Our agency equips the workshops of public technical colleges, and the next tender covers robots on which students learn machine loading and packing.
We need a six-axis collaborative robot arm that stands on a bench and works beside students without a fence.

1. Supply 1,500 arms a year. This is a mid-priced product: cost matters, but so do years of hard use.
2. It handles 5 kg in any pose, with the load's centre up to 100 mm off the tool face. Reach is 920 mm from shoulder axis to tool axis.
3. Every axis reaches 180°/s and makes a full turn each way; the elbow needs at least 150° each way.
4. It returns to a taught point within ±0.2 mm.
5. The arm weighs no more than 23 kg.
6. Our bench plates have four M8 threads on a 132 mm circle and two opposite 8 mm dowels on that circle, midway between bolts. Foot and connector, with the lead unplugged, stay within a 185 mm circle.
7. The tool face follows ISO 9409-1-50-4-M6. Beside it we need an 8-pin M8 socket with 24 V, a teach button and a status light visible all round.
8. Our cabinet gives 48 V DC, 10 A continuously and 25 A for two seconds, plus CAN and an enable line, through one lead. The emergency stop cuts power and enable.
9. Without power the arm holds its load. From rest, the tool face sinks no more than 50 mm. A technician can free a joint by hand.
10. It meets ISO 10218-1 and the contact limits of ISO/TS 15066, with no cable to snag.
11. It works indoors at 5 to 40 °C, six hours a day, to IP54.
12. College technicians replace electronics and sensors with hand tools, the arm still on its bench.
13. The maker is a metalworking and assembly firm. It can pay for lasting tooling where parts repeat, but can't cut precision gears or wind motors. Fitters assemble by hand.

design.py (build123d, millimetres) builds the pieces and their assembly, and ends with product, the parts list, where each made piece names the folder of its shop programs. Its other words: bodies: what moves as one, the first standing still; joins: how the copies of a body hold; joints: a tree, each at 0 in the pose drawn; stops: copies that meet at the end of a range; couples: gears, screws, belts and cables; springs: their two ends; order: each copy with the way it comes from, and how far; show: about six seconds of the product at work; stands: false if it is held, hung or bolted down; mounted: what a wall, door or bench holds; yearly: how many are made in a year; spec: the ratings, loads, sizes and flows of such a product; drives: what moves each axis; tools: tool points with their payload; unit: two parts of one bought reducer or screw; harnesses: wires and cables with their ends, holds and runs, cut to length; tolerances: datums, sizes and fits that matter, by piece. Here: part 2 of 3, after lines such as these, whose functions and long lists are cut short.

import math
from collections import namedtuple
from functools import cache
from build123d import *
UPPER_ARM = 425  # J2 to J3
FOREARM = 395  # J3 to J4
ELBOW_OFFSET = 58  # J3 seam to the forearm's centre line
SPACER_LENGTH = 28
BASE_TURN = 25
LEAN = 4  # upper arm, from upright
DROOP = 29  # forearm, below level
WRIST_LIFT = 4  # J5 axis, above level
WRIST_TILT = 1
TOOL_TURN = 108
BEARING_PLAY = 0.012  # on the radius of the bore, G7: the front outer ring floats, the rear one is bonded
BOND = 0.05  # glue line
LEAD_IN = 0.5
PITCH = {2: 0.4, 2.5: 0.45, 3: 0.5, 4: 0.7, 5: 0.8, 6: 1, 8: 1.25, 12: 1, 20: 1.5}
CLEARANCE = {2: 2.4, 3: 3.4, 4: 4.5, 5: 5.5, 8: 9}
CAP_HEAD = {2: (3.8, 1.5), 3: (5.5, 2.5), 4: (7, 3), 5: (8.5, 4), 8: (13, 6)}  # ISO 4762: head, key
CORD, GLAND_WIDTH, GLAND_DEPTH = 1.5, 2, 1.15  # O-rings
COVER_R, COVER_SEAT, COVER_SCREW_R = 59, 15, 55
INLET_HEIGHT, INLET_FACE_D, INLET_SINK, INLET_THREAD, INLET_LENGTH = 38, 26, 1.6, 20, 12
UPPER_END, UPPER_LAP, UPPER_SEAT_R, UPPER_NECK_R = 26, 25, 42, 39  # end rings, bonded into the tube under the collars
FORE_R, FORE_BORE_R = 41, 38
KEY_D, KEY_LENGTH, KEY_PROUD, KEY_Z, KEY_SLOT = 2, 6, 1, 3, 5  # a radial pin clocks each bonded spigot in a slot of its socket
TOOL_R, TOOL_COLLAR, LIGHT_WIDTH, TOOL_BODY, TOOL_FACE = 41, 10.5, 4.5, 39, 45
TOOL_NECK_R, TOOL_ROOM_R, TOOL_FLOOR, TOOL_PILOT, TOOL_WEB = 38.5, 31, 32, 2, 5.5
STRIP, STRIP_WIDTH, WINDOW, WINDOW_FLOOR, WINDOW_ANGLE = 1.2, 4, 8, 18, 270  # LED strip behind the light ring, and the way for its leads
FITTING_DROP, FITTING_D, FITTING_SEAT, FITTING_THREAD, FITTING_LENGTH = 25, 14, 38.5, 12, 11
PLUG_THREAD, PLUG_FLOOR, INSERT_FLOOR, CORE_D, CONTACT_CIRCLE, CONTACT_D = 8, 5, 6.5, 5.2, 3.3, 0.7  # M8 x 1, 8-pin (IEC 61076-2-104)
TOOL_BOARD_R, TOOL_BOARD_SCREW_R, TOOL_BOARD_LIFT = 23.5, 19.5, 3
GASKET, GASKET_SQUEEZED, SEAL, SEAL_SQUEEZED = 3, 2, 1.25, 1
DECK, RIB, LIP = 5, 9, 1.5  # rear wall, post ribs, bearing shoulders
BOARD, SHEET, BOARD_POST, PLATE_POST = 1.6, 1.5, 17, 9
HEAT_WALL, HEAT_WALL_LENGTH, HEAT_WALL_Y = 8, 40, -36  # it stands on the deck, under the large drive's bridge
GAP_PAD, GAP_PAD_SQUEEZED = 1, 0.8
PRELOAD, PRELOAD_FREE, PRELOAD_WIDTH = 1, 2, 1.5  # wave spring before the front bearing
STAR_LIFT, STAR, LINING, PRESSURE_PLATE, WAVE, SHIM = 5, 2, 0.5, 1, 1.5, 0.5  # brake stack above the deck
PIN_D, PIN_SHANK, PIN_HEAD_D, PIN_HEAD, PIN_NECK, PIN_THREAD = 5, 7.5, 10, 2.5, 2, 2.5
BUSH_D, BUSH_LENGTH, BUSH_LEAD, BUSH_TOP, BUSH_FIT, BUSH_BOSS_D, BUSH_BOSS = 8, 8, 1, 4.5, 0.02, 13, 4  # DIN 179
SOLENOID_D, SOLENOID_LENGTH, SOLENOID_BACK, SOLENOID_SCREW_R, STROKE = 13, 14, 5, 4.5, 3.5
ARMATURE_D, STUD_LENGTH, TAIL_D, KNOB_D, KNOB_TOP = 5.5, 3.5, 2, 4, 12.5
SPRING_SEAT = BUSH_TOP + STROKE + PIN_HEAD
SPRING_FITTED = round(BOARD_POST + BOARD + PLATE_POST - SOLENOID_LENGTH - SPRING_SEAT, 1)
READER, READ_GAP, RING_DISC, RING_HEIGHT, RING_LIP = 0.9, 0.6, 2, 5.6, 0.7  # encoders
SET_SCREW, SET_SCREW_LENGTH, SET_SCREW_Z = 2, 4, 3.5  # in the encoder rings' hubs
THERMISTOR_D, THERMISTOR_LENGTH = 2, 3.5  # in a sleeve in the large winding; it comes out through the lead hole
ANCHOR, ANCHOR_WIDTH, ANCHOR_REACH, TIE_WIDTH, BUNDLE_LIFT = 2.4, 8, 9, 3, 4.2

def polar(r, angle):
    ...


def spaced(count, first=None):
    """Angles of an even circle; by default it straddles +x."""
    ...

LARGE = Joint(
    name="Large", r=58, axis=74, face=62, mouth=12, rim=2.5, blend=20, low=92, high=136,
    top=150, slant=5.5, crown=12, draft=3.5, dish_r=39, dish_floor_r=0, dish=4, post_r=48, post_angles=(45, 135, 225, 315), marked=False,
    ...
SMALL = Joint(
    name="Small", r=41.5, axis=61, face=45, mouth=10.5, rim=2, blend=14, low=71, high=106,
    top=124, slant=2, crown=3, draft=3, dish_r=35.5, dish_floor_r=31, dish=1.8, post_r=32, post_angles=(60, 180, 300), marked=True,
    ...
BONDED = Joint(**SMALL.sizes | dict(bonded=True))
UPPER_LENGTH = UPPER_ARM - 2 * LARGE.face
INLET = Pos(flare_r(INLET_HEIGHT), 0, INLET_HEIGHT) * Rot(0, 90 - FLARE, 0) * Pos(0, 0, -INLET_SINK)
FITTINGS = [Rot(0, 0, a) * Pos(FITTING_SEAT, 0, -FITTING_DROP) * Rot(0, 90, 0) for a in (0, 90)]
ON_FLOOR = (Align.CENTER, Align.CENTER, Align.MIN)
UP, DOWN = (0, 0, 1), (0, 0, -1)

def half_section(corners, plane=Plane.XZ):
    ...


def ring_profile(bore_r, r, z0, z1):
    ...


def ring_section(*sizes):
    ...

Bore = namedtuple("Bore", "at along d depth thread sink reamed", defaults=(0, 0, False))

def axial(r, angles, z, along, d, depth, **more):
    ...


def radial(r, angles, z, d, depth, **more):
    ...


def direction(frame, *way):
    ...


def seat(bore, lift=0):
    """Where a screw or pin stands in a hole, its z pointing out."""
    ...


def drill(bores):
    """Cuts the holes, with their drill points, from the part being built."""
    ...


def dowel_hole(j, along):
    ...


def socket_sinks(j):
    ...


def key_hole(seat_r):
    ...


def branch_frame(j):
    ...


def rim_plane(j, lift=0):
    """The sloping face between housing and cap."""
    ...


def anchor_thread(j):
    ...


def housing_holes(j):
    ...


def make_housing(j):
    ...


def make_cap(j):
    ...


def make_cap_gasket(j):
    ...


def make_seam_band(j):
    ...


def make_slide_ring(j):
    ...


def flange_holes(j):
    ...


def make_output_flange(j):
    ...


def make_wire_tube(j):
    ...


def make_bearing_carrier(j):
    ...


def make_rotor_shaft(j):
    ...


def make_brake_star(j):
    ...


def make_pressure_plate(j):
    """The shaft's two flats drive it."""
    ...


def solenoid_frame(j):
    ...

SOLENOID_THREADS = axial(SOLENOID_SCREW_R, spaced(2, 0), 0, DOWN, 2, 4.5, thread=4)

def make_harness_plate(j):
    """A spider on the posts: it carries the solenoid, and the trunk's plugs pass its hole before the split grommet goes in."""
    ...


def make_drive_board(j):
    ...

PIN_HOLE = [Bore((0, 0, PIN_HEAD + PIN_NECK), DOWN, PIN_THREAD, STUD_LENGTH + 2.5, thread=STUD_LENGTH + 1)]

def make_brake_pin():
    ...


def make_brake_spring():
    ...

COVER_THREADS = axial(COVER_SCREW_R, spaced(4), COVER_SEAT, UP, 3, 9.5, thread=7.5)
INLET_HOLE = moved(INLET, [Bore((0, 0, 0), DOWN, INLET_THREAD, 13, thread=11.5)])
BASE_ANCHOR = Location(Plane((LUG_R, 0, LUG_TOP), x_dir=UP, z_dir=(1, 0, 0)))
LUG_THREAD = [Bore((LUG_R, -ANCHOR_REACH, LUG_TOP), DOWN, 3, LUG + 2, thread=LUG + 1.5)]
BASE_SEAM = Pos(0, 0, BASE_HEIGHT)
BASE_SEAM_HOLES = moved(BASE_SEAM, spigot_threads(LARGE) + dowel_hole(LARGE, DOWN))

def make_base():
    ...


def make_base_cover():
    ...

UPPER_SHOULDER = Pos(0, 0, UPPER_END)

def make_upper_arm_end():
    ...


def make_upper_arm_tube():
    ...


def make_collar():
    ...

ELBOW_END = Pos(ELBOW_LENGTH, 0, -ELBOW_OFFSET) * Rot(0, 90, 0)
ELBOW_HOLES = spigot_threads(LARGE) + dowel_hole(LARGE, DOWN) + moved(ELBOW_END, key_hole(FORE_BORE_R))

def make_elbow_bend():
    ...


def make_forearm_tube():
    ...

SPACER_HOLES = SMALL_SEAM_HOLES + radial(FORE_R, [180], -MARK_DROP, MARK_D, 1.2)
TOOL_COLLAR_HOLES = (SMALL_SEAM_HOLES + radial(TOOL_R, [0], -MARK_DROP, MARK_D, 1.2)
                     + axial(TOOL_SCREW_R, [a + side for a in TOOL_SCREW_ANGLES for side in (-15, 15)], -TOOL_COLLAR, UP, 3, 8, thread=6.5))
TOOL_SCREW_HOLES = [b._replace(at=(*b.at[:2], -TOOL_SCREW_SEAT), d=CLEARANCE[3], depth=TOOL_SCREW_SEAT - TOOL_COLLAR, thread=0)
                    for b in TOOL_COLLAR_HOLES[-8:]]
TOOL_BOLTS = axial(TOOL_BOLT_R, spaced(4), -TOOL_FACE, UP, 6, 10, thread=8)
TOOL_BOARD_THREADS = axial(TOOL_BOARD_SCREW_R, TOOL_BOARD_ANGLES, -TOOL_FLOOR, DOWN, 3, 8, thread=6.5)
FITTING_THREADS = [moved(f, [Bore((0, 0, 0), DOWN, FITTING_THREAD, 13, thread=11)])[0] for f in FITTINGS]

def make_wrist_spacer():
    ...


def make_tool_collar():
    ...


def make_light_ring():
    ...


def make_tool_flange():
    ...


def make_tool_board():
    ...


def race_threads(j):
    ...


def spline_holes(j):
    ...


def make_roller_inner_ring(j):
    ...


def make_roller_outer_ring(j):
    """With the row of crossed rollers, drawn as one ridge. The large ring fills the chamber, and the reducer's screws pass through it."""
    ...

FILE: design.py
@cache
def make_circular_spline(j):
    start, teeth_r, end = j.race_end, j.cup_r + 0.1, j.spline_back + j.pilot_length
    with BuildPart() as spline:
        revolve(half_section([(j.race_r + 1.5, start), (j.spline_r, start), (j.spline_r, j.spline_back, 0.3), (j.pilot_r, j.spline_back),
                              (j.pilot_r, end, 0.3), (teeth_r, end), (teeth_r, j.spline_front), (j.race_r + 1.5, j.spline_front)]), Axis.Z)
        if j.spline_screw_seat > start:
            revolve(ring_section(j.case_r, j.r, start, j.spline_screw_seat), Axis.Z, mode=Mode.SUBTRACT)
        drill(spline_holes(j))
    return spline.part


@cache
def make_flexspline(j):
    """The cup; its boss has the seat for the shaft seal."""
    start, boss_r, boss_end, inner_r = j.race_end, j.seal_r + 3, j.shaft_seal + j.seal_width, j.cup_r - 0.6
    with BuildPart() as cup:
        revolve(half_section([(j.centre_r, start), (boss_r, start), (boss_r, start + 1), (j.cup_r, start + 1), (j.cup_r, j.spline_back),
                              (inner_r, j.spline_back), (inner_r, start + 1.6), (boss_r, start + 1.6), (boss_r, boss_end),
                              (j.seal_r, boss_end, 0.3), (j.seal_r, j.shaft_seal), (j.centre_r, j.shaft_seal)]), Axis.Z)
    return cup.part


@cache
def make_shaft_seal(j):
    """Its lip runs on the rotor shaft's nose and shuts the grease out of the hollow shaft."""
    r, width = j.tail_r, j.seal_width
    with BuildPart() as seal:
        revolve(half_section([(r + 0.6, 0), (j.seal_r, 0, 0.3), (j.seal_r, width), (j.seal_r - 1, width), (j.seal_r - 1, 1), (r + 1.2, 1),
                              (r + 0.6, width - 0.3), (r - 0.1, width - 0.7)]), Axis.Z)
    return seal.part


@cache
def make_wave_generator(j):
    """Cam and flexible bearing."""
    r, (start, end) = j.cup_r - 0.65, j.cam
    with BuildPart() as cam:
        revolve(half_section([(j.tail_r, start), (r, start, 0.3), (r, end), (j.tail_r, end, 0.2)]), Axis.Z)
        for z in (start, end - 1):
            revolve(ring_section(0.78 * r, 0.94 * r, z, z + 1), Axis.Z, mode=Mode.SUBTRACT)
    return cam.part


def thermistor_sleeve(j):
    return axial(j.lead_r + 3, [j.lead_angle], j.stator_back, DOWN, THERMISTOR_D, THERMISTOR_LENGTH)


@cache
def make_thermistor():
    with BuildPart() as thermistor:
        revolve(ring_section(0, THERMISTOR_D / 2, -THERMISTOR_LENGTH, 0), Axis.Z)
    return thermistor.part


@cache
def make_stator(j):
    with BuildPart() as stator:
        revolve(ring_section(j.stator_bore_r, j.stator_r - BOND, j.stack_front, j.stack_back), Axis.Z)
        winding = ring_profile(j.stator_bore_r + 0.5, j.stator_r - 1.5, j.stator_front, j.stator_back)
        revolve(half_section([(*corner, 0.8) for corner in winding]), Axis.Z)
        if j.cooled:
            drill(thermistor_sleeve(j))
    return stator.part


@cache
def make_rotor(j):
    r = j.stator_bore_r - 0.5
    with BuildPart() as rotor:
        revolve(half_section([(j.rotor_seat_r, j.stack_front), (r, j.stack_front), (r, j.stack_back), (j.rotor_seat_r, j.stack_back, 0.4)]), Axis.Z)
        with Locations((0, 0, j.stack_front)), PolarLocations(r, 16):
            Box(3, 0.8, j.stack, align=ON_FLOOR, mode=Mode.SUBTRACT)  # gaps between the sixteen magnets
        if j.hub_r < r:  # relieved for the front bearing's hub
            revolve(ring_section(0, j.hub_r + 1, j.stack_front, j.stack_front + 3), Axis.Z, mode=Mode.SUBTRACT)
    return rotor.part


def ball_row(j, r):
    """The balls are drawn as one ridge on the outer ring, in the inner ring's groove."""
    return [(r, j.bearing_width / 2 - 1), (r - 0.7, j.bearing_width / 2), (r, j.bearing_width / 2 + 1)]


@cache
def make_bearing_inner(j):
    r = j.inner_ring_r
    with BuildPart() as ring:
        revolve(half_section([(j.journal_r, 0, 0.3), (r, 0), *ball_row(j, r), (r, j.bearing_width), (j.journal_r, j.bearing_width, 0.3)]), Axis.Z)
    return ring.part


@cache
def make_bearing_outer(j):
    bore_r = j.inner_ring_r + 0.05
    with BuildPart() as ring:
        revolve(half_section([(bore_r, 0, 0.3), (j.bearing_r, 0, 0.3), (j.bearing_r, j.bearing_width, 0.3), (bore_r, j.bearing_width, 0.3),
                              *ball_row(j, bore_r)[::-1]]), Axis.Z)
    return ring.part


@cache
def make_circlip(j):
    with BuildPart() as clip:
        with BuildSketch():
            Circle(j.tail_r + 2)
            with Locations((j.tail_r + 1.5, 0)):
                RectangleRounded(4, 9, 1)
                Rectangle(8, 2, mode=Mode.SUBTRACT)
                with Locations((0.3, 2.8), (0.3, -2.8)):
                    Circle(0.85, mode=Mode.SUBTRACT)
            Circle(j.groove_r, mode=Mode.SUBTRACT)
        extrude(amount=j.circlip)
    return clip.part


@cache
def make_washer(bore_r, r, height):
    with BuildPart() as washer:
        revolve(ring_section(bore_r, r, 0, height), Axis.Z)
    return washer.part


@cache
def make_wave_washer(bore_r, width, strip, waves, height):
    """Drawn half its thickness into the two faces that it presses on."""
    edges = [Edge.make_spline([Vector(*polar(r, a), height * (1 + polar(1, waves * a)[0]) / 2 - strip / 2) for a in spaced(24, 0)], periodic=True,
                              parameters=list(range(25))) for r in (bore_r, bore_r + width)]
    with BuildPart() as washer:
        extrude(Face.make_surface_from_curves(*edges), strip, dir=UP)
    return washer.part


def ring_thread(seat_r):
    return radial(seat_r + SET_SCREW_LENGTH, [0], SET_SCREW_Z, SET_SCREW, SET_SCREW_LENGTH + 1, thread=SET_SCREW_LENGTH + 0.5)


def encoder_ring(r, seat_r, lip_r, lip):
    """The magnetic track lies on z = 0. The hub slides on until its lip meets the end of the shaft or tube, and a set screw holds it."""
    bore_r, hub_r = seat_r + BEARING_PLAY, seat_r + SET_SCREW_LENGTH
    with BuildPart() as ring:
        revolve(half_section([(bore_r, 0), (r, 0), (r, RING_DISC), (hub_r, RING_DISC), (hub_r, RING_HEIGHT), (bore_r, RING_HEIGHT)]), Axis.Z)
        revolve(ring_section(lip_r, bore_r, lip, lip + RING_LIP), Axis.Z)
        drill(ring_thread(seat_r))
    return ring.part


@cache
def make_motor_encoder_ring(j):
    return encoder_ring(j.ring_r[1], j.tail_r, j.shaft_bore_r, 0)


@cache
def make_output_encoder_ring(j):
    return encoder_ring(j.ring_r[0], j.tube_r, j.tube_bore_r + 0.3, RING_HEIGHT - RING_LIP)


def motor_ring_frame(j):
    return Pos(0, 0, j.motor_track) * Rot(0, 180, 0)


def output_ring_frame(j):
    return Pos(0, 0, j.output_track) * Rot(0, 0, j.lead_angle)


def ring_screw_spots(j):
    return [frame * Pos(r + SET_SCREW_LENGTH, 0, SET_SCREW_Z) * Rot(0, 90, 0)
            for frame, r in ((motor_ring_frame(j), j.flat), (output_ring_frame(j), j.tube_r))]


def reader_spots(j):
    """The motor ring's reader hangs under the board. The output ring's two stand on top, opposite each other, so that run-out cancels."""
    output_r, motor_r = (r - 2 for r in j.ring_r)
    return [Rot(0, 0, j.reader_angle) * Pos(motor_r, 0, j.board - READER),
            *[Rot(0, 0, j.reader_angle + a) * Pos(output_r, 0, j.board + BOARD) for a in (0, 180)]]


@cache
def make_encoder_reader():
    with BuildPart() as reader:
        Box(3, 3, READER, align=ON_FLOOR)
    return reader.part


@cache
def make_gap_pad():
    with BuildPart() as pad:
        Box(HEAT_WALL_LENGTH, HEAT_WALL, GAP_PAD, align=ON_FLOOR)
    return pad.part


@cache
def make_brake_bush():
    r = (BUSH_D + BUSH_FIT) / 2
    with BuildPart() as bush:
        revolve(half_section([(PIN_D / 2, -BUSH_LENGTH), (r - 0.3, -BUSH_LENGTH), (r, BUSH_LEAD - BUSH_LENGTH), (r, 0),
                              (PIN_D / 2, 0, LEAD_IN)]), Axis.Z)
    return bush.part


@cache
def make_solenoid():
    """The armature has 0.2 of air all round: the brake pin's bush guides it."""
    tail_r, room_r = TAIL_D / 2 + 0.2, ARMATURE_D / 2 + 0.2
    with BuildPart() as solenoid:
        revolve(half_section([(tail_r, 0), (tail_r, -SOLENOID_BACK), (room_r, -SOLENOID_BACK), (room_r, -SOLENOID_LENGTH),
                              (SOLENOID_D / 2, -SOLENOID_LENGTH, LEAD_IN), (SOLENOID_D / 2, 0)]), Axis.Z)
        drill(SOLENOID_THREADS)
    return solenoid.part


PLUNGER_END = PIN_NECK - SPRING_FITTED - SOLENOID_LENGTH


@cache
def make_plunger():
    """Energised: it holds the brake pin's head 1 mm above the star. With the cap off, 2 N on its knob release the brake by hand."""
    knob_r, knob = KNOB_D / 2, STROKE + 1
    with BuildPart() as plunger:
        revolve(half_section([(0, PLUNGER_END - STUD_LENGTH), (PIN_THREAD / 2, PLUNGER_END - STUD_LENGTH, 0.3), (PIN_THREAD / 2, PLUNGER_END),
                              (ARMATURE_D / 2, PLUNGER_END), (ARMATURE_D / 2, -SOLENOID_BACK), (TAIL_D / 2, -SOLENOID_BACK), (TAIL_D / 2, knob),
                              (knob_r, knob), (knob_r, KNOB_TOP, 0.3), (0, KNOB_TOP)]), Axis.Z)
        revolve(ring_section(knob_r - 0.7, knob_r, KNOB_TOP - 5, KNOB_TOP - 1.2), Axis.Z, mode=Mode.SUBTRACT)  # finger grip
    return plunger.part


# ---------------------------------------------------------------- Bought: fasteners, seals, fittings


def key_socket(top, key, depth):
    with BuildSketch(Plane.XY.offset(top)) as hexagon:
        RegularPolygon(key / 2, 6, major_radius=False)
    extrude(hexagon.sketch, -depth, mode=Mode.SUBTRACT)


@cache
def make_cap_screw(d, length):
    head, key = CAP_HEAD[d]
    with BuildPart() as screw:
        revolve(half_section([(0, -length), (d / 2, -length, 0.1 * d), (d / 2, 0), (head / 2, 0), (head / 2, d, 0.1 * d), (0, d)]), Axis.Z)
        key_socket(d, key, 0.55 * d)
    return screw.part


@cache
def make_countersunk_screw(d, length):
    with BuildPart() as screw:
        revolve(half_section([(0, -length), (d / 2, -length, 0.1 * d), (d / 2, -d / 2), (d, 0), (0, 0)]), Axis.Z)
        key_socket(0, (d + 1) / 2, 0.4 * d)
    return screw.part


@cache
def make_button_screw(length):
    """ISO 7380 M3."""
    with BuildPart() as screw:
        with BuildSketch(Plane.XZ):
            with BuildLine():
                Polyline((1.2, 1.65), (0, 1.65), (0, -length), (1.15, -length), (1.5, 0.35 - length), (1.5, 0), (2.85, 0), (2.85, 0.25))
                RadiusArc((2.85, 0.25), (1.2, 1.65), -3.2)
            make_face()
        revolve(axis=Axis.Z)
        key_socket(1.65, 2, 1.1)
    return screw.part


@cache
def make_set_screw():
    with BuildPart() as screw:
        revolve(half_section([(0, -SET_SCREW_LENGTH), (SET_SCREW / 2, -SET_SCREW_LENGTH, 0.3), (SET_SCREW / 2, 0), (0, 0)]), Axis.Z)
        key_socket(0, 0.9, 1.5)
    return screw.part


@cache
def make_dowel(d, length):
    with BuildPart() as dowel:
        revolve(half_section([(0, 0), (d / 2, 0, 0.1 * d), (d / 2, length, 0.1 * d), (0, length)]), Axis.Z)
    return dowel.part


def standoff_depth(length):
    return min(5.5, length - 1.5)


@cache
def make_standoff(length):
    with BuildPart() as standoff:
        with BuildSketch():
            RegularPolygon(2.75, 6, major_radius=False)
        extrude(amount=length)
        revolve(half_section([(0, -6), (1.5, -6, 0.3), (1.5, 0), (0, 0)]), Axis.Z)
        with Locations((0, 0, length)):
            Hole(1.5, standoff_depth(length))
    return standoff.part


@cache
def make_oring(bore):
    with BuildPart() as ring:
        Torus((bore + CORD) / 2, CORD / 2)
    return ring.part


@cache
def make_grommet(j):
    """Slit on one side, so that it closes round a finished trunk."""
    bore_r, neck_r, lip = j.bundle_d / 2, j.grommet_hole / 2, 1.2
    with BuildPart() as grommet:
        revolve(half_section([(bore_r, -lip, 0.4), (neck_r + 1, -lip, 0.6), (neck_r + 1, 0), (neck_r, 0), (neck_r, SHEET),
                              (neck_r + 1, SHEET), (neck_r + 1, SHEET + lip, 0.6), (bore_r, SHEET + lip, 0.4)]), Axis.Z)
        Box(j.grommet_hole, 0.2, 10, align=(Align.MIN, Align.CENTER, Align.CENTER), mode=Mode.SUBTRACT)
    return grommet.part


@cache
def make_tie_mount():
    """It lies on x = 0; the wires run along z, over the bar that the tie goes round."""
    with BuildPart() as anchor:
        with BuildSketch(Plane.YZ):
            with Locations((-2, 0)):
                RectangleRounded(ANCHOR_REACH + 6, ANCHOR_WIDTH, 1, align=(Align.MIN, Align.CENTER))
        extrude(amount=ANCHOR)
        with BuildSketch():
            Polygon((0, -2), (ANCHOR / 2, -2), (ANCHOR / 2, 2), (ANCHOR, 2), (ANCHOR, 3.5), (0, 3.5), align=None)
        extrude(amount=TIE_WIDTH / 2, both=True, mode=Mode.SUBTRACT)
        drill([Bore((ANCHOR, ANCHOR_REACH, 0), (-1, 0, 0), CLEARANCE[3], ANCHOR)])
    return anchor.part


def make_light_strip():
    """Wrapped round the tool flange's neck, its lamps facing out; its leads leave it on +x."""
    with BuildPart() as strip:
        revolve(half_section(ring_profile(TOOL_NECK_R + BOND, TOOL_NECK_R + STRIP, -STRIP_WIDTH / 2, STRIP_WIDTH / 2), Plane.XZ.rotated((0, 0, -6))),
                Axis.Z, 358)
    return strip.part


def make_base_socket():
    with BuildPart() as socket:
        with BuildSketch():
            RegularPolygon(11, 6, major_radius=False)
        extrude(amount=3)
        revolve(half_section([(0, -INLET_LENGTH), (INLET_THREAD / 2, -INLET_LENGTH, 0.8), (INLET_THREAD / 2, 0), (8.5, 0),
                              (8.5, 14, LEAD_IN), (7, 14), (7, 5), (0, 5)]), Axis.Z)
        with Locations((0, 0, 5)), PolarLocations(4, 5):
            Cylinder(0.8, 7, align=ON_FLOOR)
    return socket.part


def fitting_section(well_r, depth=5):
    """Threaded barrel and bezel, with a well for the insert or the button."""
    return half_section([(0, -FITTING_LENGTH), (FITTING_THREAD / 2, -FITTING_LENGTH, LEAD_IN), (FITTING_THREAD / 2, 0), (FITTING_D / 2, 0),
                         (FITTING_D / 2, 2, LEAD_IN), (well_r, 2), (well_r, -depth), (0, -depth)])


@cache
def make_fitting_shell():
    with BuildPart() as shell:
        revolve(fitting_section(5.25, INSERT_FLOOR), Axis.Z)
    return shell.part


def make_tool_socket_insert():
    with BuildPart() as insert:
        revolve(ring_section(0, 5.25, -INSERT_FLOOR, 1.2), Axis.Z)
        revolve(ring_section(CORE_D / 2, PLUG_THREAD / 2, -PLUG_FLOOR, 1.2), Axis.Z, mode=Mode.SUBTRACT)
        with Locations((0, 0, 1.2)):
            Hole(CONTACT_D / 2, 5)
            with PolarLocations(CONTACT_CIRCLE / 2, 7):
                Hole(CONTACT_D / 2, 5)
    return insert.part


def make_teach_button():
    with BuildPart() as button:
        revolve(fitting_section(5.25), Axis.Z)
        revolve(half_section([(0, -5), (5, -5), (5, 2.4, LEAD_IN), (0, 2.4)]), Axis.Z)
    return button.part


# ---------------------------------------------------------------- Where everything stands

# housing, output: the frames of a joint's two sides; on_housing, on_output: the links that they belong to
Module = namedtuple("Module", "name size housing output on_housing on_output")

BASE = Rot(0, 0, BASE_TURN)
ELBOW_BEND = 90 + DROOP - LEAN  # from the straight arm
J1 = Module("J1 base", LARGE, BASE_SEAM, BASE * BASE_SEAM, "shoulder", "base")
shoulder_seam = J1.housing * branch_frame(LARGE)
J2 = Module("J2 shoulder", LARGE, shoulder_seam * Rot(0, 0, LEAN), shoulder_seam, "upper arm", "shoulder")
elbow_seam = J2.housing * Pos(UPPER_ARM, 0, 0)
J3 = Module("J3 elbow", LARGE, elbow_seam * Rot(0, 0, 180), elbow_seam * Rot(0, 0, ELBOW_BEND), "upper arm", "forearm")
wrist_seam = J3.output * Pos(FOREARM, 0, SMALL.axis - ELBOW_OFFSET) * Rot(0, 180, 0)
J4 = Module("J4 wrist 1", SMALL, wrist_seam, wrist_seam * Rot(0, 0, DROOP + WRIST_LIFT), "forearm", "wrist 1")
hand_seam = J4.output * Pos(0, 0, -SPACER_LENGTH) * branch_frame(SMALL).inverse()
J5 = Module("J5 wrist 2", SMALL, hand_seam, hand_seam * Rot(0, 0, 90 + WRIST_TILT), "wrist 1", "wrist 2")
tool_seam = J5.output * branch_frame(SMALL).inverse()
J6 = Module("J6 wrist 3", SMALL, tool_seam, tool_seam * Rot(0, 0, TOOL_TURN), "wrist 2", "tool")
MODULES = [J1, J2, J3, J4, J5, J6]
UPPER_SEAMS = [m.housing * branch_frame(LARGE) for m in (J2, J3)]
LARGE_SEAMS = [J1.output, J2.output, J3.output, *UPPER_SEAMS]
SMALL_SEAMS = [J4.output, J5.output, J6.output]
FORE_SEAM = J3.output * ELBOW_END
TOOL = J6.output
LIGHT_STRIP = TOOL * Rot(0, 0, WINDOW_ANGLE) * Pos(0, 0, -TOOL_COLLAR - LIGHT_WIDTH / 2)
# each bonded spigot: its piece, the piece that takes it, where its shoulder lies, and the seat's radius
BONDS = [
    *[(f"Upper arm end-{k + 1}", "Upper arm tube-1", frame * UPPER_SHOULDER, UPPER_SEAT_R) for k, frame in enumerate(UPPER_SEAMS)],
    ("Elbow bend-1", "Forearm tube-1", FORE_SEAM, FORE_BORE_R),
    ("Wrist housing-1", "Forearm tube-1", J4.housing * branch_frame(SMALL), FORE_BORE_R),
    ("Wrist housing-2", "Wrist spacer-1", J5.housing * branch_frame(SMALL), FORE_BORE_R),
]
TOOL_BOARD = TOOL * Pos(0, 0, TOOL_BOARD_LIFT - TOOL_FLOOR)


def in_housings(j, piece, *spots):
    return [m.housing * spot * piece for m in MODULES if m.size is j for spot in spots or [Location()]]


def on_outputs(j, piece, *spots):
    return [m.output * spot * piece for m in MODULES if m.size is j for spot in spots or [Location()]]


def in_all(piece, spots):
    return [m.housing * spot * piece for m in MODULES for spot in spots(m.size)]


def levels(*heights):
    return [Pos(0, 0, z) for z in heights]


def on_posts(j, z):
    return [Pos(*p, z) for p in j.posts]


def seam_screws(j, seams):
    return [frame * seat(b, -0.2) * make_countersunk_screw(j.seam_screw, j.seam_screw_length) for frame in seams for b in socket_sinks(j)]


def seam_dowels(j, seams):
    return [frame * seat(b, -j.dowel_length / 2) * make_dowel(j.dowel_d, j.dowel_length) for frame in seams for b in dowel_hole(j, DOWN)]


def reducer_screws(j):
    return in_housings(j, make_cap_screw(j.spline_screw, j.spline_screw_length), *map(seat, spline_holes(j)))


def output_screws(j):
    return on_outputs(j, make_cap_screw(j.out_screw, j.out_screw_length), *map(seat, flange_holes(j)))


def bearings(j, ring):
    return in_housings(j, ring(j), *levels(j.front_bearing, j.rear_bearing))


def bearing_springs(j):
    spring = make_wave_washer(j.bearing_r - PRELOAD_WIDTH - 0.3, PRELOAD_WIDTH, j.preload_strip, j.waves, PRELOAD)
    return in_housings(j, spring, *levels(j.front_bearing - PRELOAD))


def bearing_spacers(j):
    return in_housings(j, make_washer(j.journal_r + 0.05, j.journal_r + 1.4, j.bearing_spacer), *levels(j.deck - LIP))


def clutch_springs(j):
    return in_housings(j, make_wave_washer(j.tail_r + 0.3, j.wave_width, j.wave_strip, j.waves, WAVE), *levels(j.wave))


def clutch_rings(j, thickness, *heights):
    return in_housings(j, make_washer(j.tail_r + 0.1, j.clutch_r, thickness), *levels(*heights))


if __name__ == "__main__":
    assembly = Compound(children=[
        BASE * make_base(),  # Base-1
        BASE * Pos(0, 0, COVER_SEAT - SHEET) * make_base_cover(),  # Base cover-1
        *[BASE * seat(b, SHEET) * make_button_screw(6) for b in COVER_THREADS],  # Cover screw
        BASE * INLET * make_base_socket(),  # Base socket-1
        UPPER_SEAMS[0] * UPPER_SHOULDER * make_upper_arm_tube(),  # Upper arm tube-1
        *[frame * make_upper_arm_end() for frame in UPPER_SEAMS],  # Upper arm end
        *[frame * seat(key_hole(r)[0], KEY_PROUD - KEY_LENGTH) * make_dowel(KEY_D, KEY_LENGTH) for _, _, frame, r in BONDS],  # Key pin
        *[frame * make_collar() for frame in UPPER_SEAMS],  # Collar
        J3.output * make_elbow_bend(),  # Elbow bend-1
        FORE_SEAM * make_forearm_tube(),  # Forearm tube-1
        J4.output * make_wrist_spacer(),  # Wrist spacer-1
        *in_housings(LARGE, make_housing(LARGE)),  # Large housing
        *[m.housing * make_housing(BONDED) for m in (J4, J5)],  # Wrist housing
        J6.housing * make_housing(SMALL),  # Small housing-1
        *in_housings(LARGE, make_cap(LARGE)),  # Large cap
        *in_housings(LARGE, make_cap_gasket(LARGE), rim_plane(LARGE).location),  # Large cap gasket
        *on_outputs(LARGE, make_seam_band(LARGE)),  # Large seam band
        *seam_screws(LARGE, LARGE_SEAMS),  # Large seam screw
        *seam_dowels(LARGE, LARGE_SEAMS),  # Large seam dowel
        *in_housings(LARGE, make_slide_ring(LARGE)),  # Large slide ring
        *on_outputs(LARGE, make_output_flange(LARGE)),  # Large output flange
        *on_outputs(LARGE, make_wire_tube(LARGE)),  # Large wire tube
        *on_outputs(LARGE, make_oring(LARGE.out_oring), *levels(LARGE.web_end - GLAND_DEPTH / 2)),  # Large output O-ring
        *output_screws(LARGE),  # Large output screw
        *on_outputs(LARGE, make_roller_inner_ring(LARGE)),  # Large crossed roller inner ring
        *in_housings(LARGE, make_roller_outer_ring(LARGE)),  # Large crossed roller outer ring
        *in_housings(LARGE, make_circular_spline(LARGE)),  # Large circular spline
        *on_outputs(LARGE, make_flexspline(LARGE)),  # Large flexspline
        *on_outputs(LARGE, make_shaft_seal(LARGE), *levels(LARGE.shaft_seal)),  # Large shaft seal
        *in_housings(LARGE, make_wave_generator(LARGE)),  # Large wave generator
        *reducer_screws(LARGE),  # Large reducer screw
        *in_housings(LARGE, make_oring(2 * LARGE.pilot_r), *levels(LARGE.spline_back + GLAND_DEPTH / 2)),  # Large reducer O-ring
        *in_housings(LARGE, make_bearing_carrier(LARGE)),  # Large bearing carrier
        *bearing_springs(LARGE),  # Large bearing wave washer
        *bearing_spacers(LARGE),  # Large bearing spacer
        *bearings(LARGE, make_bearing_inner),  # Large bearing inner ring
        *bearings(LARGE, make_bearing_outer),  # Large bearing outer ring
        *in_housings(LARGE, make_stator(LARGE)),  # Large stator
        *in_housings(LARGE, make_rotor(LARGE)),  # Large rotor
        *in_housings(LARGE, make_rotor_shaft(LARGE)),  # Large rotor shaft
        *in_housings(LARGE, make_circlip(LARGE), *levels(*LARGE.clips)),  # Large circlip
        *clutch_rings(LARGE, SHIM, LARGE.wave - SHIM),  # Large brake shim
        *clutch_rings(LARGE, LINING, *LARGE.linings),  # Large friction lining
        *in_housings(LARGE, make_pressure_plate(LARGE), *levels(*LARGE.pressure_plates)),  # Large pressure plate
        *clutch_springs(LARGE),  # Large wave washer
        *in_housings(LARGE, make_brake_star(LARGE), *levels(LARGE.star)),  # Large brake star
        *in_housings(LARGE, make_motor_encoder_ring(LARGE), motor_ring_frame(LARGE)),  # Large motor encoder ring
        *in_housings(LARGE, make_output_encoder_ring(LARGE), output_ring_frame(LARGE)),  # Large output encoder ring
        *in_housings(LARGE, make_drive_board(LARGE), *levels(LARGE.board)),  # Large drive board
        *in_housings(LARGE, make_gap_pad(), Pos(0, HEAT_WALL_Y, LARGE.board - GAP_PAD_SQUEEZED)),  # Thermal pad
        *in_housings(LARGE, make_thermistor(), *map(seat, thermistor_sleeve(LARGE))),  # Thermistor
        *in_housings(LARGE, make_harness_plate(LARGE), *levels(LARGE.plate)),  # Large harness plate
        *in_housings(LARGE, make_grommet(LARGE), *levels(LARGE.plate)),  # Large grommet
        *in_housings(SMALL, make_cap(SMALL)),  # Small cap
        *in_housings(SMALL, make_cap_gasket(SMALL), rim_plane(SMALL).location),  # Small cap gasket
        *on_outputs(SMALL, make_seam_band(SMALL)),  # Small seam band
        *seam_screws(SMALL, SMALL_SEAMS),  # Small seam screw
        *seam_dowels(SMALL, SMALL_SEAMS),  # Small seam dowel
        *in_housings(SMALL, make_slide_ring(SMALL)),  # Small slide ring
        *on_outputs(SMALL, make_output_flange(SMALL)),  # Small output flange
        *on_outputs(SMALL, make_wire_tube(SMALL)),  # Small wire tube
        *on_outputs(SMALL, make_oring(SMALL.out_oring), *levels(SMALL.web_end - GLAND_DEPTH / 2)),  # Small output O-ring
        *output_screws(SMALL),  # Small output screw
        *on_outputs(SMALL, make_roller_inner_ring(SMALL)),  # Small crossed roller inner ring
        *in_housings(SMALL, make_roller_outer_ring(SMALL)),  # Small crossed roller outer ring
        *in_housings(SMALL, make_circular_spline(SMALL)),  # Small circular spline
        *on_outputs(SMALL, make_flexspline(SMALL)),  # Small flexspline
        *on_outputs(SMALL, make_shaft_seal(SMALL), *levels(SMALL.shaft_seal)),  # Small shaft seal
        *in_housings(SMALL, make_wave_generator(SMALL)),  # Small wave generator
        *reducer_screws(SMALL),  # Small reducer screw
        *in_housings(SMALL, make_oring(2 * SMALL.pilot_r), *levels(SMALL.spline_back + GLAND_DEPTH / 2)),  # Small reducer O-ring
        *in_housings(SMALL, make_bearing_carrier(SMALL)),  # Small bearing carrier
        *bearing_springs(SMALL),  # Small bearing wave washer
        *bearing_spacers(SMALL),  # Small bearing spacer
        *bearings(SMALL, make_bearing_inner),  # Small bearing inner ring
        *bearings(SMALL, make_bearing_outer),  # Small bearing outer ring
        *in_housings(SMALL, make_stator(SMALL)),  # Small stator
        *in_housings(SMALL, make_rotor(SMALL)),  # Small rotor
        *in_housings(SMALL, make_rotor_shaft(SMALL)),  # Small rotor shaft
        *in_housings(SMALL, make_circlip(SMALL), *levels(*SMALL.clips)),  # Small circlip
        *clutch_rings(SMALL, SHIM, SMALL.wave - SHIM),  # Small brake shim
        *clutch_rings(SMALL, LINING, *SMALL.linings),  # Small friction lining
        *in_housings(SMALL, make_pressure_plate(SMALL), *levels(*SMALL.pressure_plates)),  # Small pressure plate
        *clutch_springs(SMALL),  # Small wave washer
        *in_housings(SMALL, make_brake_star(SMALL), *levels(SMALL.star)),  # Small brake star
        *in_housings(SMALL, make_motor_encoder_ring(SMALL), motor_ring_frame(SMALL)),  # Small motor encoder ring
        *in_housings(SMALL, make_output_encoder_ring(SMALL), output_ring_frame(SMALL)),  # Small output encoder ring
        *in_housings(SMALL, make_drive_board(SMALL), *levels(SMALL.board)),  # Small drive board
        *in_housings(SMALL, make_harness_plate(SMALL), *levels(SMALL.plate)),  # Small harness plate
        *in_housings(SMALL, make_grommet(SMALL), *levels(SMALL.plate)),  # Small grommet
        *in_all(make_brake_bush(), lambda j: [Pos(*j.pin, j.deck + BUSH_TOP)]),  # Brake bush
        *in_all(make_brake_spring(), lambda j: [Pos(*j.pin, j.deck + SPRING_SEAT)]),  # Brake spring
        *in_all(make_brake_pin(), lambda j: [Pos(*j.pin, j.deck + BUSH_TOP + STROKE)]),  # Brake pin
        *in_all(make_solenoid(), lambda j: [solenoid_frame(j)]),  # Brake solenoid
        *in_all(make_plunger(), lambda j: [solenoid_frame(j)]),  # Brake plunger
        *in_all(make_cap_screw(2, 4), lambda j: [solenoid_frame(j) * seat(b, SHEET) for b in SOLENOID_THREADS]),  # Solenoid screw
        *in_all(make_set_screw(), ring_screw_spots),  # Encoder set screw
        *in_all(make_encoder_reader(), reader_spots),  # Encoder reader
        *in_all(make_standoff(BOARD_POST), lambda j: on_posts(j, j.deck)),  # Board standoff
        *in_all(make_standoff(PLATE_POST), lambda j: on_posts(j, j.board + BOARD)),  # Plate standoff
        *in_housings(LARGE, make_standoff(LARGE.cap_post), *on_posts(LARGE, LARGE.plate + SHEET)),  # Short cap standoff
        *in_housings(SMALL, make_standoff(SMALL.cap_post), *on_posts(SMALL, SMALL.plate + SHEET)),  # Cap standoff
        *in_all(make_washer(1.5, 3.2, SEAL), lambda j: on_posts(j, j.cap_seat - (SEAL - SEAL_SQUEEZED) / 2)),  # Sealing washer
        *in_all(make_button_screw(6), lambda j: on_posts(j, j.cap_seat + SEAL_SQUEEZED)),  # Cap screw
        TOOL * Pos(0, 0, -TOOL_WEB) * make_grommet(SMALL),  # Small grommet-4
        *in_all(make_tie_mount(), lambda j: [Pos(j.pad_x, 0, j.pad_z)]),  # Tie mount
        BASE * BASE_ANCHOR * make_tie_mount(),  # Tie mount-7
        *in_all(make_button_screw(8), lambda j: [seat(b, ANCHOR) for b in anchor_thread(j)]),  # Mount screw
        BASE * seat(LUG_THREAD[0], ANCHOR) * make_button_screw(8),  # Mount screw-7
        TOOL * make_tool_collar(),  # Tool collar-1
        TOOL * make_light_ring(),  # Light ring-1
        LIGHT_STRIP * make_light_strip(),  # Light strip-1
        TOOL * make_tool_flange(),  # Tool flange-1
        *[TOOL * seat(b) * make_cap_screw(3, 25) for b in TOOL_SCREW_HOLES],  # Tool flange screw
        TOOL_BOARD * make_tool_board(),  # Tool board-1
        *[TOOL * seat(b) * make_washer(1.6, 3, TOOL_BOARD_LIFT) for b in TOOL_BOARD_THREADS],  # Tool board spacer
        *[TOOL * seat(b, TOOL_BOARD_LIFT + BOARD) * make_button_screw(10) for b in TOOL_BOARD_THREADS],  # Tool board screw
        TOOL * FITTINGS[0] * make_fitting_shell(),  # Tool socket-1
        TOOL * FITTINGS[0] * make_tool_socket_insert(),  # Tool socket insert-1
        TOOL * FITTINGS[1] * make_teach_button(),  # Teach button-1
    ])


# ---------------------------------------------------------------- Bill of pieces

WHITE, BLUE, GREY = "#f1eef0 paint", "#0b5aa5 plastic", "#9a9aae rubber"
CAST, BAR = "aluminium A356", "aluminium 6061-T6"


def tapped(bores):
    return [{"male": False, "d": b.d, "pitch": PITCH[b.d], "from": b.at, "to": Vector(b.at) + Vector(b.along) * b.thread}
            for b in bores if b.thread]


def threaded(d, start, end, male=True):
    return [{"male": male, "d": d, "pitch": PITCH[d], "from": [0, 0, start], "to": [0, 0, end]}]


def made(name, material, finish, bores=()):
    return name, {"folder": name.lower().replace(" ", "_"), "material": material, "finish": finish, "threads": tapped(bores)}


def bought(name, what, **more):
    return name, {"bought": what, **more}


def standoff(name, length):
    return bought(name, f"hexagon standoff M3 x {length}, male-female", material="brass", finish="nickel",
                  threads=threaded(3, 0, -6) + threaded(3, length, length - standoff_depth(length), male=False))

def joint_pieces(j):
    n, tail = j.name, round(2 * j.tail_r)
    reducer = (f"strain wave reducer unit {j.gear}, 100:1, high-torque cup type, "
               f"with sealed crossed roller bearing, race {2 * j.race_r}, for {j.tilt} N m of tilt")
    motor = f"frameless brushless servo motor {j.motor}"
    steel, rubber = dict(material="steel", finish="steel"), dict(material="rubber NBR", finish="black rubber")
    inner, outer, spline, cup, cam = j.gear_grams
    return [
        made(f"{n} cap", "PC-ABS", BLUE),
        made(f"{n} cap gasket", "foam", "black rubber"),  # closed-cell EPDM
        made(f"{n} seam band", "rubber EPDM", GREY),
        made(f"{n} slide ring", "PTFE", "white plastic"),
        made(f"{n} output flange", "aluminium 7075-T6", "aluminium"),
        made(f"{n} wire tube", BAR, "aluminium"),
        made(f"{n} bearing carrier", BAR, "aluminium"),
        made(f"{n} rotor shaft", "alloy steel 42CrMo4", "steel"),
        made(f"{n} brake star", "steel C45", "blackened steel"),
        made(f"{n} pressure plate", "stainless steel 304", "steel"),
        made(f"{n} harness plate", "aluminium 5052-H32", "aluminium"),
        made(f"{n} drive board", "FR4", "green plastic"),
        bought(f"{n} crossed roller inner ring", reducer, grams=inner, threads=tapped(race_threads(j)), **steel),
        bought(f"{n} crossed roller outer ring", reducer, grams=outer, **steel),
        bought(f"{n} circular spline", reducer, grams=spline, material="steel", finish="blackened steel"),
        bought(f"{n} flexspline", reducer, grams=cup, **steel),
        bought(f"{n} wave generator", reducer, grams=cam, **steel),
        bought(f"{n} stator", motor, grams=j.motor_grams[0], material="steel", finish="copper"),
        bought(f"{n} rotor", motor, grams=j.motor_grams[1], **steel),
        bought(f"{n} bearing inner ring", f"BEARING {j.bearing}"),
        bought(f"{n} bearing outer ring", f"BEARING {j.bearing}"),  # sealed on both sides
        bought(f"{n} circlip", f"circlip DIN 471 {tail} x {j.circlip}", material="spring steel", finish="blackened steel", flexible=True),
        bought(f"{n} bearing wave washer", f"wave spring washer for bearing {j.bearing}, strip {j.preload_strip}, {PRELOAD_FREE} free, {PRELOAD} fitted",
               material="spring steel", finish="steel", flexible=True),
        bought(f"{n} bearing spacer", f"spacer ring, bore {2 * j.journal_r:g}, {j.bearing_spacer:g} long", **steel),
        bought(f"{n} shaft seal", f"radial shaft seal G {tail} x {2 * j.seal_r} x {j.seal_width}", **rubber),
        bought(f"{n} grommet", f"split rubber grommet {j.bundle_d} x {j.grommet_hole} x {SHEET}", material="rubber EPDM", finish="black rubber"),
        bought(f"{n} brake shim", f"shim ring {tail} x {2 * j.clutch_r:g} x {SHIM}, chosen for the slip torque", **steel),
        bought(f"{n} friction lining", f"paper friction washer {tail} x {2 * j.clutch_r:g} x {LINING}, resin bonded, friction 0.35",
               material="bakelite", finish="brown plastic"),
        bought(f"{n} wave washer", f"wave spring washer {tail} x {tail + 1 + 2 * j.wave_width:g} x {j.wave_strip}, {j.wave_free} free, {WAVE} fitted",
               material="spring steel", finish="steel", flexible=True),
        bought(f"{n} motor encoder ring", f"magnetic encoder ring {2 * j.ring_r[1]:g} on a hub, bore {tail}", material="steel",
               finish="dark grey plastic", threads=tapped(ring_thread(j.tail_r))),
        bought(f"{n} output encoder ring", f"absolute magnetic encoder ring {2 * j.ring_r[0]:g} on a hub, bore {2 * j.tube_r:g}", material="steel",
               finish="black plastic", threads=tapped(ring_thread(j.tube_r))),
        bought(f"{n} reducer O-ring", f"ORING {2 * j.pilot_r:g}x{CORD}", **rubber),
        bought(f"{n} output O-ring", f"ORING {j.out_oring}x{CORD}", **rubber),
        bought(f"{n} reducer screw", f"ISO4762 M{j.spline_screw}x{j.spline_screw_length}"),
        bought(f"{n} output screw", f"ISO4762 M{j.out_screw}x{j.out_screw_length}"),
        bought(f"{n} seam screw", f"countersunk socket screw DIN 7991 M{j.seam_screw}x{j.seam_screw_length}",
               threads=threaded(j.seam_screw, -j.seam_screw / 2, -j.seam_screw_length), **steel),
        bought(f"{n} seam dowel", f"ISO2338 {j.dowel_d}x{j.dowel_length}"),
    ]


# The coil has 120 ohm cold and class B insulation; at 110 C it still holds and pulls against the spring
SOLENOID = (f"tubular pull solenoid {SOLENOID_D} x {SOLENOID_LENGTH} with hand knob, 48 V 1.5 W holding 3 N from 0.1 A, "
            f"pulls in with 0.4 A for 0.1 s, 1.6 N at {STROKE} mm from 0.32 A")
TOOL_SOCKET = "flush panel socket M8, 8-pin, 30 V 1.5 A, with leads"
PIECES = dict([
    made("Base", CAST, WHITE, COVER_THREADS + INLET_HOLE + LUG_THREAD + BASE_SEAM_HOLES),
    made("Base cover", "aluminium 5052-H32", "aluminium"),
    made("Large housing", CAST, WHITE, housing_holes(LARGE)),
    made("Wrist housing", CAST, WHITE, housing_holes(BONDED)),
    made("Small housing", CAST, WHITE, housing_holes(SMALL)),
    made("Upper arm tube", BAR, WHITE),
    made("Upper arm end", BAR, "aluminium"),
    made("Collar", "rubber EPDM", GREY),
    made("Elbow bend", CAST, WHITE, ELBOW_HOLES),
    made("Forearm tube", BAR, WHITE),
    made("Wrist spacer", BAR, WHITE, SPACER_HOLES),
    made("Tool collar", BAR, "aluminium", TOOL_COLLAR_HOLES),
    made("Light ring", "PC", "#e4dfe2 plastic"),
    made("Tool flange", BAR, "aluminium", TOOL_BOLTS + TOOL_BOARD_THREADS + FITTING_THREADS),
    made("Tool board", "FR4", "green plastic"),
    made("Brake pin", "alloy steel 42CrMo4", "steel", PIN_HOLE),
    made("Brake spring", "spring steel", "steel"),
    *joint_pieces(LARGE),
    *joint_pieces(SMALL),
    bought("Brake solenoid", SOLENOID, material="steel", finish="zinc steel", grams=11, threads=tapped(SOLENOID_THREADS)),
    bought("Brake plunger", SOLENOID, material="steel", finish="steel", grams=2.8,
           threads=threaded(PIN_THREAD, PLUNGER_END, PLUNGER_END - STUD_LENGTH)),
    bought("Brake bush", f"hardened bush DIN 179 A {PIN_D} x {BUSH_D} x {BUSH_LENGTH}", material="steel", finish="steel"),
    bought("Solenoid screw", "ISO4762 M2x4"),
    bought("Encoder set screw", f"ISO4026 M{SET_SCREW}x{SET_SCREW_LENGTH}"),
    bought("Key pin", f"ISO2338 {KEY_D}x{KEY_LENGTH}"),
    bought("Thermal pad", f"self-adhesive thermal gap pad {HEAT_WALL_LENGTH} x {HEAT_WALL} x {GAP_PAD}, 5 W/mK", material="silicone", finish="grey rubber"),
    bought("Thermistor", f"insulated NTC thermistor {THERMISTOR_D} x {THERMISTOR_LENGTH}, push fit in the winding's sleeve, with leads",
           finish="black plastic", grams=0.05),
    bought("Light strip", f"self-adhesive RGB LED strip {STRIP_WIDTH} x 240, 24 V 1.2 W, with leads", material="PC", finish="white plastic", grams=2),
    bought("Encoder reader", "off-axis magnetic encoder chip, SPI, 3.3 V, DFN-8", finish="black plastic", grams=0.03),
    standoff("Board standoff", BOARD_POST),
    standoff("Plate standoff", PLATE_POST),
    *[standoff(j.cap_standoff, j.cap_post) for j in (LARGE, SMALL)],
    # the screw clamps through the seal's steel ring; ring and lip are drawn as one rubber washer
    bought("Sealing washer", f"bonded seal washer 3.1 x 6.4 x {SEAL_SQUEEZED}", material="rubber NBR", finish="black rubber"),
    bought("Tie mount", "nylon cable tie mount 15 x 8, M3, for 2.5 mm ties", material="PA6", finish="white plastic"),
    *[bought(name, "ISO7380 M3x6") for name in ("Cover screw", "Cap screw")],
    bought("Mount screw", "ISO7380 M3x8"),
    bought("Tool board screw", "ISO7380 M3x10"),
    bought("Tool flange screw", "ISO4762 M3x25"),
    bought("Tool board spacer", "nylon spacer 3.2 x 6 x 3", material="PA6", finish="white plastic"),
    bought("Base socket", "hybrid panel connector M17, 2 power + 3 signal + PE on the shell, 60 V 20 A, IP67", material="brass", finish="nickel",
           grams=38, threads=threaded(INLET_THREAD, 0, -INLET_LENGTH)),
    bought("Tool socket", TOOL_SOCKET, material="brass", finish="nickel", grams=7, threads=threaded(FITTING_THREAD, 0, -FITTING_LENGTH)),
    bought("Tool socket insert", TOOL_SOCKET, material="PA6", finish="black plastic", grams=1),
    bought("Teach button", "sealed push button 12 mm, momentary, 24 V 0.1 A, with leads", material="aluminium", finish="#26262b paint", grams=5,
           threads=threaded(FITTING_THREAD, 0, -FITTING_LENGTH)),
])


# ---------------------------------------------------------------- Links, joins and order of assembly

ON_OUTPUT = ["output flange", "wire tube", "output O-ring", "output screw", "crossed roller inner ring", "flexspline", "shaft seal",
             "output encoder ring", "seam band", "seam screw", "seam dowel"]
ON_ROTOR = ["rotor shaft", "rotor", "wave generator", "bearing inner ring", "bearing spacer", "circlip", "brake shim", "wave washer",
            "pressure plate", "friction lining", "motor encoder ring"]
MOVING_INSIDE = {"rotor": ON_ROTOR, "brake clutch": ["brake star"], "brake pin": ["Brake pin", "Brake plunger"]}
ON_HOUSING = ["housing", "cap", "cap gasket", "slide ring", "bearing carrier", "harness plate", "drive board", "stator",
              "crossed roller outer ring", "circular spline", "bearing outer ring", "reducer O-ring", "reducer screw", "Brake spring",
              "bearing wave washer", "Brake bush", "Brake solenoid", "Solenoid screw", "Encoder reader", "Board standoff", "Plate standoff",
              "Short cap standoff", "Cap standoff", "Sealing washer", "Cap screw", "grommet", "Tie mount", "Mount screw", "Thermal pad",
              "Thermistor"]
HOUSINGS = ["Large housing-1", "Large housing-2", "Large housing-3", "Wrist housing-1", "Wrist housing-2", "Small housing-1"]
SPIGOTS = ["Base-1", "Large housing-1", "Elbow bend-1", "Wrist spacer-1", "Small housing-1", "Tool collar-1"]  # in each output flange


def numbered(name, count, batch=0):
    return [f"{name}-{batch * count + k + 1}" for k in range(count)]


def count_of(j, kind):
    counts = {"seam screw": j.seam_screws, "output screw": j.out_screws, "reducer screw": j.spline_screws, "circlip": len(j.clips)}
    counts |= dict.fromkeys(["bearing inner ring", "bearing outer ring", "pressure plate", "friction lining", "Solenoid screw", "Encoder set screw"], 2)
    counts |= {"Encoder reader": 3, "Thermal pad": int(j.cooled), "Thermistor": int(j.cooled), "Short cap standoff": 0, "Cap standoff": 0}
    counts |= dict.fromkeys(["Board standoff", "Plate standoff", j.cap_standoff, "Sealing washer", "Cap screw"], len(j.posts))
    return counts.get(kind, 1)


def copies(m, kind):
    """The copies of one kind in a joint. Kinds in small letters come in two sizes."""
    index, shared = [other.name for other in MODULES].index(m.name), kind[0].isupper()
    if kind == "housing":
        return [HOUSINGS[index]]
    name = kind if shared else f"{m.size.name} {kind}"
    before = sum(count_of(other.size, kind) for other in MODULES[:index] if shared or other.size is m.size)
    return [f"{name}-{before + k + 1}" for k in range(count_of(m.size, kind))]


def one(m, kind, k=0):
    return copies(m, kind)[k]


def several(m, kinds):
    return [name for kind in kinds for name in copies(m, kind)]


def inside(m, what):
    """The name of something that moves inside a joint."""
    return f"{m.name[:2]} {what}"


UPPER_SCREWS = [numbered("Large seam screw", LARGE.seam_screws, batch) for batch in (3, 4)]
BODIES = {
    "base": ["Base-1", "Base cover-1", "Base socket-1", "Tie mount-7", "Mount screw-7", *numbered("Cover screw", 4)],
    "shoulder": [],
    "upper arm": ["Upper arm tube-1", *numbered("Upper arm end", 2), *numbered("Key pin", 2), *numbered("Collar", 2), "Large seam dowel-4",
                  "Large seam dowel-5", *UPPER_SCREWS[0], *UPPER_SCREWS[1]],
    "forearm": ["Elbow bend-1", "Forearm tube-1", "Key pin-3", "Key pin-4"],
    "wrist 1": ["Wrist spacer-1", "Key pin-5"],
    "wrist 2": [],
    "tool": ["Tool collar-1", "Light ring-1", "Tool flange-1", "Tool board-1", "Tool socket-1", "Tool socket insert-1", "Teach button-1",
             "Light strip-1", "Small grommet-4", *numbered("Tool flange screw", 8), *numbered("Tool board spacer", 3),
             *numbered("Tool board screw", 3)],
}
for module in MODULES:
    BODIES[module.on_housing] += several(module, ON_HOUSING)
    BODIES[module.on_output] += several(module, ON_OUTPUT)
    BODIES |= {inside(module, what): several(module, kinds) for what, kinds in MOVING_INSIDE.items()}
    for body, set_screw in zip((inside(module, "rotor"), module.on_output), copies(module, "Encoder set screw")):
        BODIES[body].append(set_screw)


def joint_joins(m):
    housing, shaft, tube = one(m, "housing"), one(m, "rotor shaft"), one(m, "wire tube")
    return [
        [one(m, "stator"), housing, "glue"],
        [one(m, "rotor"), shaft, "glue"],
        [one(m, "wave generator"), shaft, "press"],
        [tube, one(m, "output flange"), "glue"],
        [one(m, "bearing outer ring", 1), housing, "glue"],  # retaining compound
        [one(m, "shaft seal"), one(m, "flexspline"), "press"],
        [one(m, "Brake bush"), housing, "press"],
        *[[pad, housing, "glue"] for pad in copies(m, "Thermal pad")],
        *[[thermistor, one(m, "stator"), "press"] for thermistor in copies(m, "Thermistor")],
        *[[ring, shaft, "press"] for ring in copies(m, "bearing inner ring")],
        *[[reader, one(m, "drive board"), "solder"] for reader in copies(m, "Encoder reader")],
    ]


def put(names, frame=None, way=UP, travel=60):
    step = {"put": [names] if isinstance(names, str) else names}
    return step if frame is None else step | {"from": direction(frame, *way), "travel": travel}


def group(name, *steps):
    return {"group": name, "steps": list(steps)}


def keyed(k):
    """A spigot gets its key pin before it is bonded."""
    piece, _, frame, _ = BONDS[k]
    return [put(piece), put(f"Key pin-{k + 1}", frame, (1, 0, 0), 20)]


def tie_mount(m):
    return [put(one(m, kind), m.housing, (1, 0, 0)) for kind in ("Tie mount", "Mount screw")]


def bare_housing(m):
    """The empty castings of J4 and J5 are bonded to their links and cured before anything is built into them."""
    if m is J4:
        return [*keyed(3), *tie_mount(m), put("@elbow", m.housing, (1, 0, 0))]
    if m is J5:
        return [*keyed(4), *tie_mount(m), put("@spacer", m.housing, (1, 0, 0))]
    return [put(one(m, "housing")), *tie_mount(m)]


def build_joint(m):
    """A joint on the bench: motor and reducer from the mouth, then brake, encoders and boards from the cap's side."""
    tag, reach = m.name[:2], m.size.deck + 40

    def front(names):
        return put(names, m.housing, DOWN, reach)

    def rear(names):
        return put(names, m.housing)

    def set_screw(k):
        return put(one(m, "Encoder set screw", k), m.housing * ring_screw_spots(m.size)[k])

    return [
        group(f"{tag} shaft", put(one(m, "rotor shaft")), front(one(m, "rotor"))),
        group(f"{tag} carrier", put(one(m, "bearing carrier")), rear(one(m, "bearing wave washer")), front(one(m, "reducer O-ring"))),
        group(f"{tag} reducer", put(several(m, ["flexspline", "circular spline", "crossed roller inner ring", "crossed roller outer ring"])),
              rear(one(m, "shaft seal"))),
        group(f"{tag} output", put(one(m, "output flange")), front(one(m, "wire tube")), put(one(m, "output O-ring"), m.housing, UP, reach)),
        group(f"{tag} board", put(one(m, "drive board")), front(one(m, "Encoder reader")), rear(copies(m, "Encoder reader")[1:])),
        # the solenoid's screws get their last turn with the pin in its bush
        group(f"{tag} plate", put(one(m, "harness plate")), front(several(m, ["Brake solenoid", "Brake plunger"])),
              rear(copies(m, "Solenoid screw")), front(one(m, "Brake spring")), front(one(m, "Brake pin"))),
        group(
            tag,
            *bare_housing(m),
            rear(one(m, "Brake bush")),
            front([one(m, "bearing inner ring", 1), one(m, "bearing outer ring", 1)]),
            front(one(m, "stator")),
            front(f"@{tag} shaft"),
            front([one(m, "bearing inner ring"), one(m, "bearing outer ring")]),
            front(f"@{tag} carrier"),
            front(one(m, "wave generator")),
            front(one(m, "circlip", 2)),
            front(f"@{tag} reducer"),
            front(copies(m, "reducer screw")),
            front(one(m, "slide ring")),
            front(f"@{tag} output"),
            front(copies(m, "output screw")),
            *[rear(one(m, kind)) for kind in ("bearing spacer", "circlip", "brake shim", "wave washer")],
            *[rear(one(m, kind)) for kind in ("pressure plate", "friction lining", "brake star")],
            *[rear(one(m, kind, 1)) for kind in ("friction lining", "pressure plate", "circlip")],
            rear(one(m, "motor encoder ring")),
            set_screw(0),
            rear(several(m, ["Board standoff", "Thermal pad", "Thermistor"])),
            rear(f"@{tag} board"),
            rear(copies(m, "Plate standoff")),
            rear(one(m, "output encoder ring")),
            set_screw(1),
            rear(f"@{tag} plate"),
            rear(copies(m, m.size.cap_standoff)),
        ),
    ]


def screw_seam(screws, frame):
    return [put(screw, frame, (*polar(1, a), 0), 20) for screw, a in zip(screws, spaced(len(screws)))]


def close_seam(m):
    # bands and collars wait, stretched, on the next link until their seam is screwed; only their last move is listed
    return [*screw_seam(copies(m, "seam screw"), m.output), put(one(m, "seam band"), m.output, DOWN, 12)]


def close_cap(m):
    return [put(copies(m, kind), m.housing, UP, 70) for kind in ("grommet", "cap gasket", "cap", "Sealing washer", "Cap screw")]


ORDER = [
    *[group(f"upper arm end {k + 1}", *keyed(k)) for k in (0, 1)],
    group("upper arm link", put("Upper arm tube-1"), *[put(f"@upper arm end {k + 1}", UPPER_SEAMS[k], DOWN) for k in (0, 1)]),
    group("elbow", *keyed(2), put(one(J3, "seam dowel"), J3.output), put("Forearm tube-1", FORE_SEAM)),
    group("spacer", put("Wrist spacer-1"), put(one(J4, "seam dowel"), J4.output)),
    *[step for m in MODULES for step in build_joint(m)],
    group("hand", put("@J6"), put(one(J5, "seam dowel"), J5.output)),
    group(
        "tool end",
        put("Tool flange-1"),
        put(numbered("Tool board spacer", 3), TOOL),
        put("Tool board-1", TOOL),
        put(numbered("Tool board screw", 3), TOOL),
        put(["Tool socket-1", "Tool socket insert-1"], TOOL * FITTINGS[0]),
        put("Teach button-1", TOOL * FITTINGS[1]),
        put("Light strip-1", TOOL),
        put("Light ring-1", TOOL),
        put("Tool collar-1", TOOL),
        put("Small grommet-4", TOOL),
        put(numbered("Tool flange screw", 8), TOOL, DOWN),
        put(one(J6, "seam dowel"), TOOL),
    ),
    put("Base-1"),
    put("Base socket-1", BASE * INLET),
    put("Tie mount-7", BASE, UP, 80),
    put("Mount screw-7", BASE, UP, 80),
    put(one(J1, "seam dowel"), J1.output),
    put("@J1", J1.output),
    *close_seam(J1),
    put(one(J2, "seam dowel"), J2.output),
    put("@J2", J2.output),
    *close_seam(J2),
    put("Large seam dowel-4", UPPER_SEAMS[0]),
    put("@upper arm link", UPPER_SEAMS[0]),
    *screw_seam(UPPER_SCREWS[0], UPPER_SEAMS[0]),
    put("Collar-1", UPPER_SEAMS[0], UP, UPPER_LENGTH + 20),
    put("Large seam dowel-5", UPPER_SEAMS[0]),
    put("@J3", UPPER_SEAMS[0]),
    *screw_seam(UPPER_SCREWS[1], UPPER_SEAMS[1]),
    put("Collar-2", UPPER_SEAMS[1]),
    put("@J4", J3.output, DOWN, 20),
    *close_seam(J3),
    put("@J5", J4.output, DOWN),
    *close_seam(J4),
    put("@hand", J5.output, DOWN),
    *close_seam(J5),
    put("@tool end", TOOL, DOWN),
    *close_seam(J6),
    put("Base cover-1", BASE, DOWN),
    put(numbered("Cover screw", 4), BASE, DOWN),
    *[step for m in MODULES for step in close_cap(m)],
]

# ---------------------------------------------------------------- Wiring
# Rails
#   48 V   for the bridges, from the cabinet through the base socket: 4.2 A in typical work, 10 A without end, 25 A for two seconds.
#          The cabinet's slow 10 A fuse guards the trunks as far as J4 (AWG18 PTFE, 11.7 A). Each small drive has a 5 A fuse at its inlet,
#          which guards what follows (AWG22 PTFE, 6.6 A; plugs 6 A). Each drive has a suppressor diode, and 480 uF (large) or 120 uF (small)
#   RUN    48 V on a wire of its own, 1 A fuse in the cabinet, 0.4 A: the only supply of brake coils, gate drivers and drive controllers.
#          Nothing joins it to the bridges' rail, so turning motors can't feed it
#   12 V   on each drive, from RUN, 0.6 A step-down converter, for the gate driver
#   3.3 V  on each drive from a step-down converter, on the tool board from a linear regulator: controller, CAN, current amplifiers, readers
#   24 V   on the tool board, behind a 1 A fuse, 0.6 A step-down converter, for the tool socket and the LED strip
#   PE     on the shell of the base socket, which is screwed into the bare casting
# Loads
#   motors J1 to J6    three half bridges on the joint's own drive, socket J5, motor leads. The large bridge loses 5 W at 14 A,
#                      which pass through vias and the thermal pad into the casting, at about 3 K/W
#   brakes J1 to J6    transistor Q7 on the same drive, 0.5 A fuse, socket J6, brake leads; they are pulled in one after another and held
#                      at a third of the voltage; without RUN the spring drops the pin into the star
#   encoders           readers U8 (motor), U9 and U10 (output), soldered to each drive, on its SPI
#   thermistors        R11 beside each bridge; the winding's of J1 to J3 on socket J10, thermistor leads
#   tool socket        two inputs, two outputs, two analogue inputs, socket J7 of the tool board
#   teach button       socket J8 of the tool board
#   LED strip          transistors Q3 to Q5, socket J9 of the tool board
#   stop button        in the cabinet: its safety relay has the drives slow down, and after 0.5 s two contactors cut RUN and the 48 V, whatever
#                      the firmware does. The braking chopper (51 V) and its resistor lie on the arm's side of the contactors
# The CAN pair ends in 120 ohms in the cabinet and on the tool board. It is twisted in the tails, the upper arm and the forearm;
# through the joints that make whole turns all wires lie loose, so that each twists by itself
# The trunks are made and tested on the bench: the plugs for sockets J1 and J3 pass the wire tube and the harness plate, and the split grommet follows

# To each socket of a drive, from the grommet, the tie, the stator or the solenoid: free length, and where the fitter leads it
TAILS = {
    "Large": {"J1": [57, (2, 6, 138), (7, 24, 136), (9, 34, 130), (6, 37, 126)], "J2": [45, (50, 6, 111), (47, 16, 120)],
              "J3": [35, (-6, -1, 139), (-18, -2, 138)], "J4": [38, (50, -5, 113), (46, -12, 121)],
              "J5": [42, (-33, 14, 117), (-34, 9, 124)], "J6": [15, (23, -9, 125)], "J10": [45, (-37, 15, 111), (-43, 14, 123), (-46, 7, 123)]},
    "Small": {"J1": [38, (-5, -2, 114), (-17, -8, 116)], "J2": [60, (33, 2, 88), (32, 4, 107), (27, 6, 117)],
              "J3": [35, (-3, -4, 113), (-12, -11, 112)], "J4": [33, (33, -2, 87), (33, -6, 95)],
              "J5": [65, (-13.5, -23.5, 82), (-14.5, -25, 96), (-12, -25, 111), (-5, -27, 117)], "J6": [20, (-23, 22, 100), (-24.5, 17, 99)]},
}
# One end of a trunk: its power and bus plugs, what holds it, the ways from there to the two plugs, and the red wire's net
Port = namedtuple("Port", "power bus hold power_way bus_way net", defaults=["+48V"])
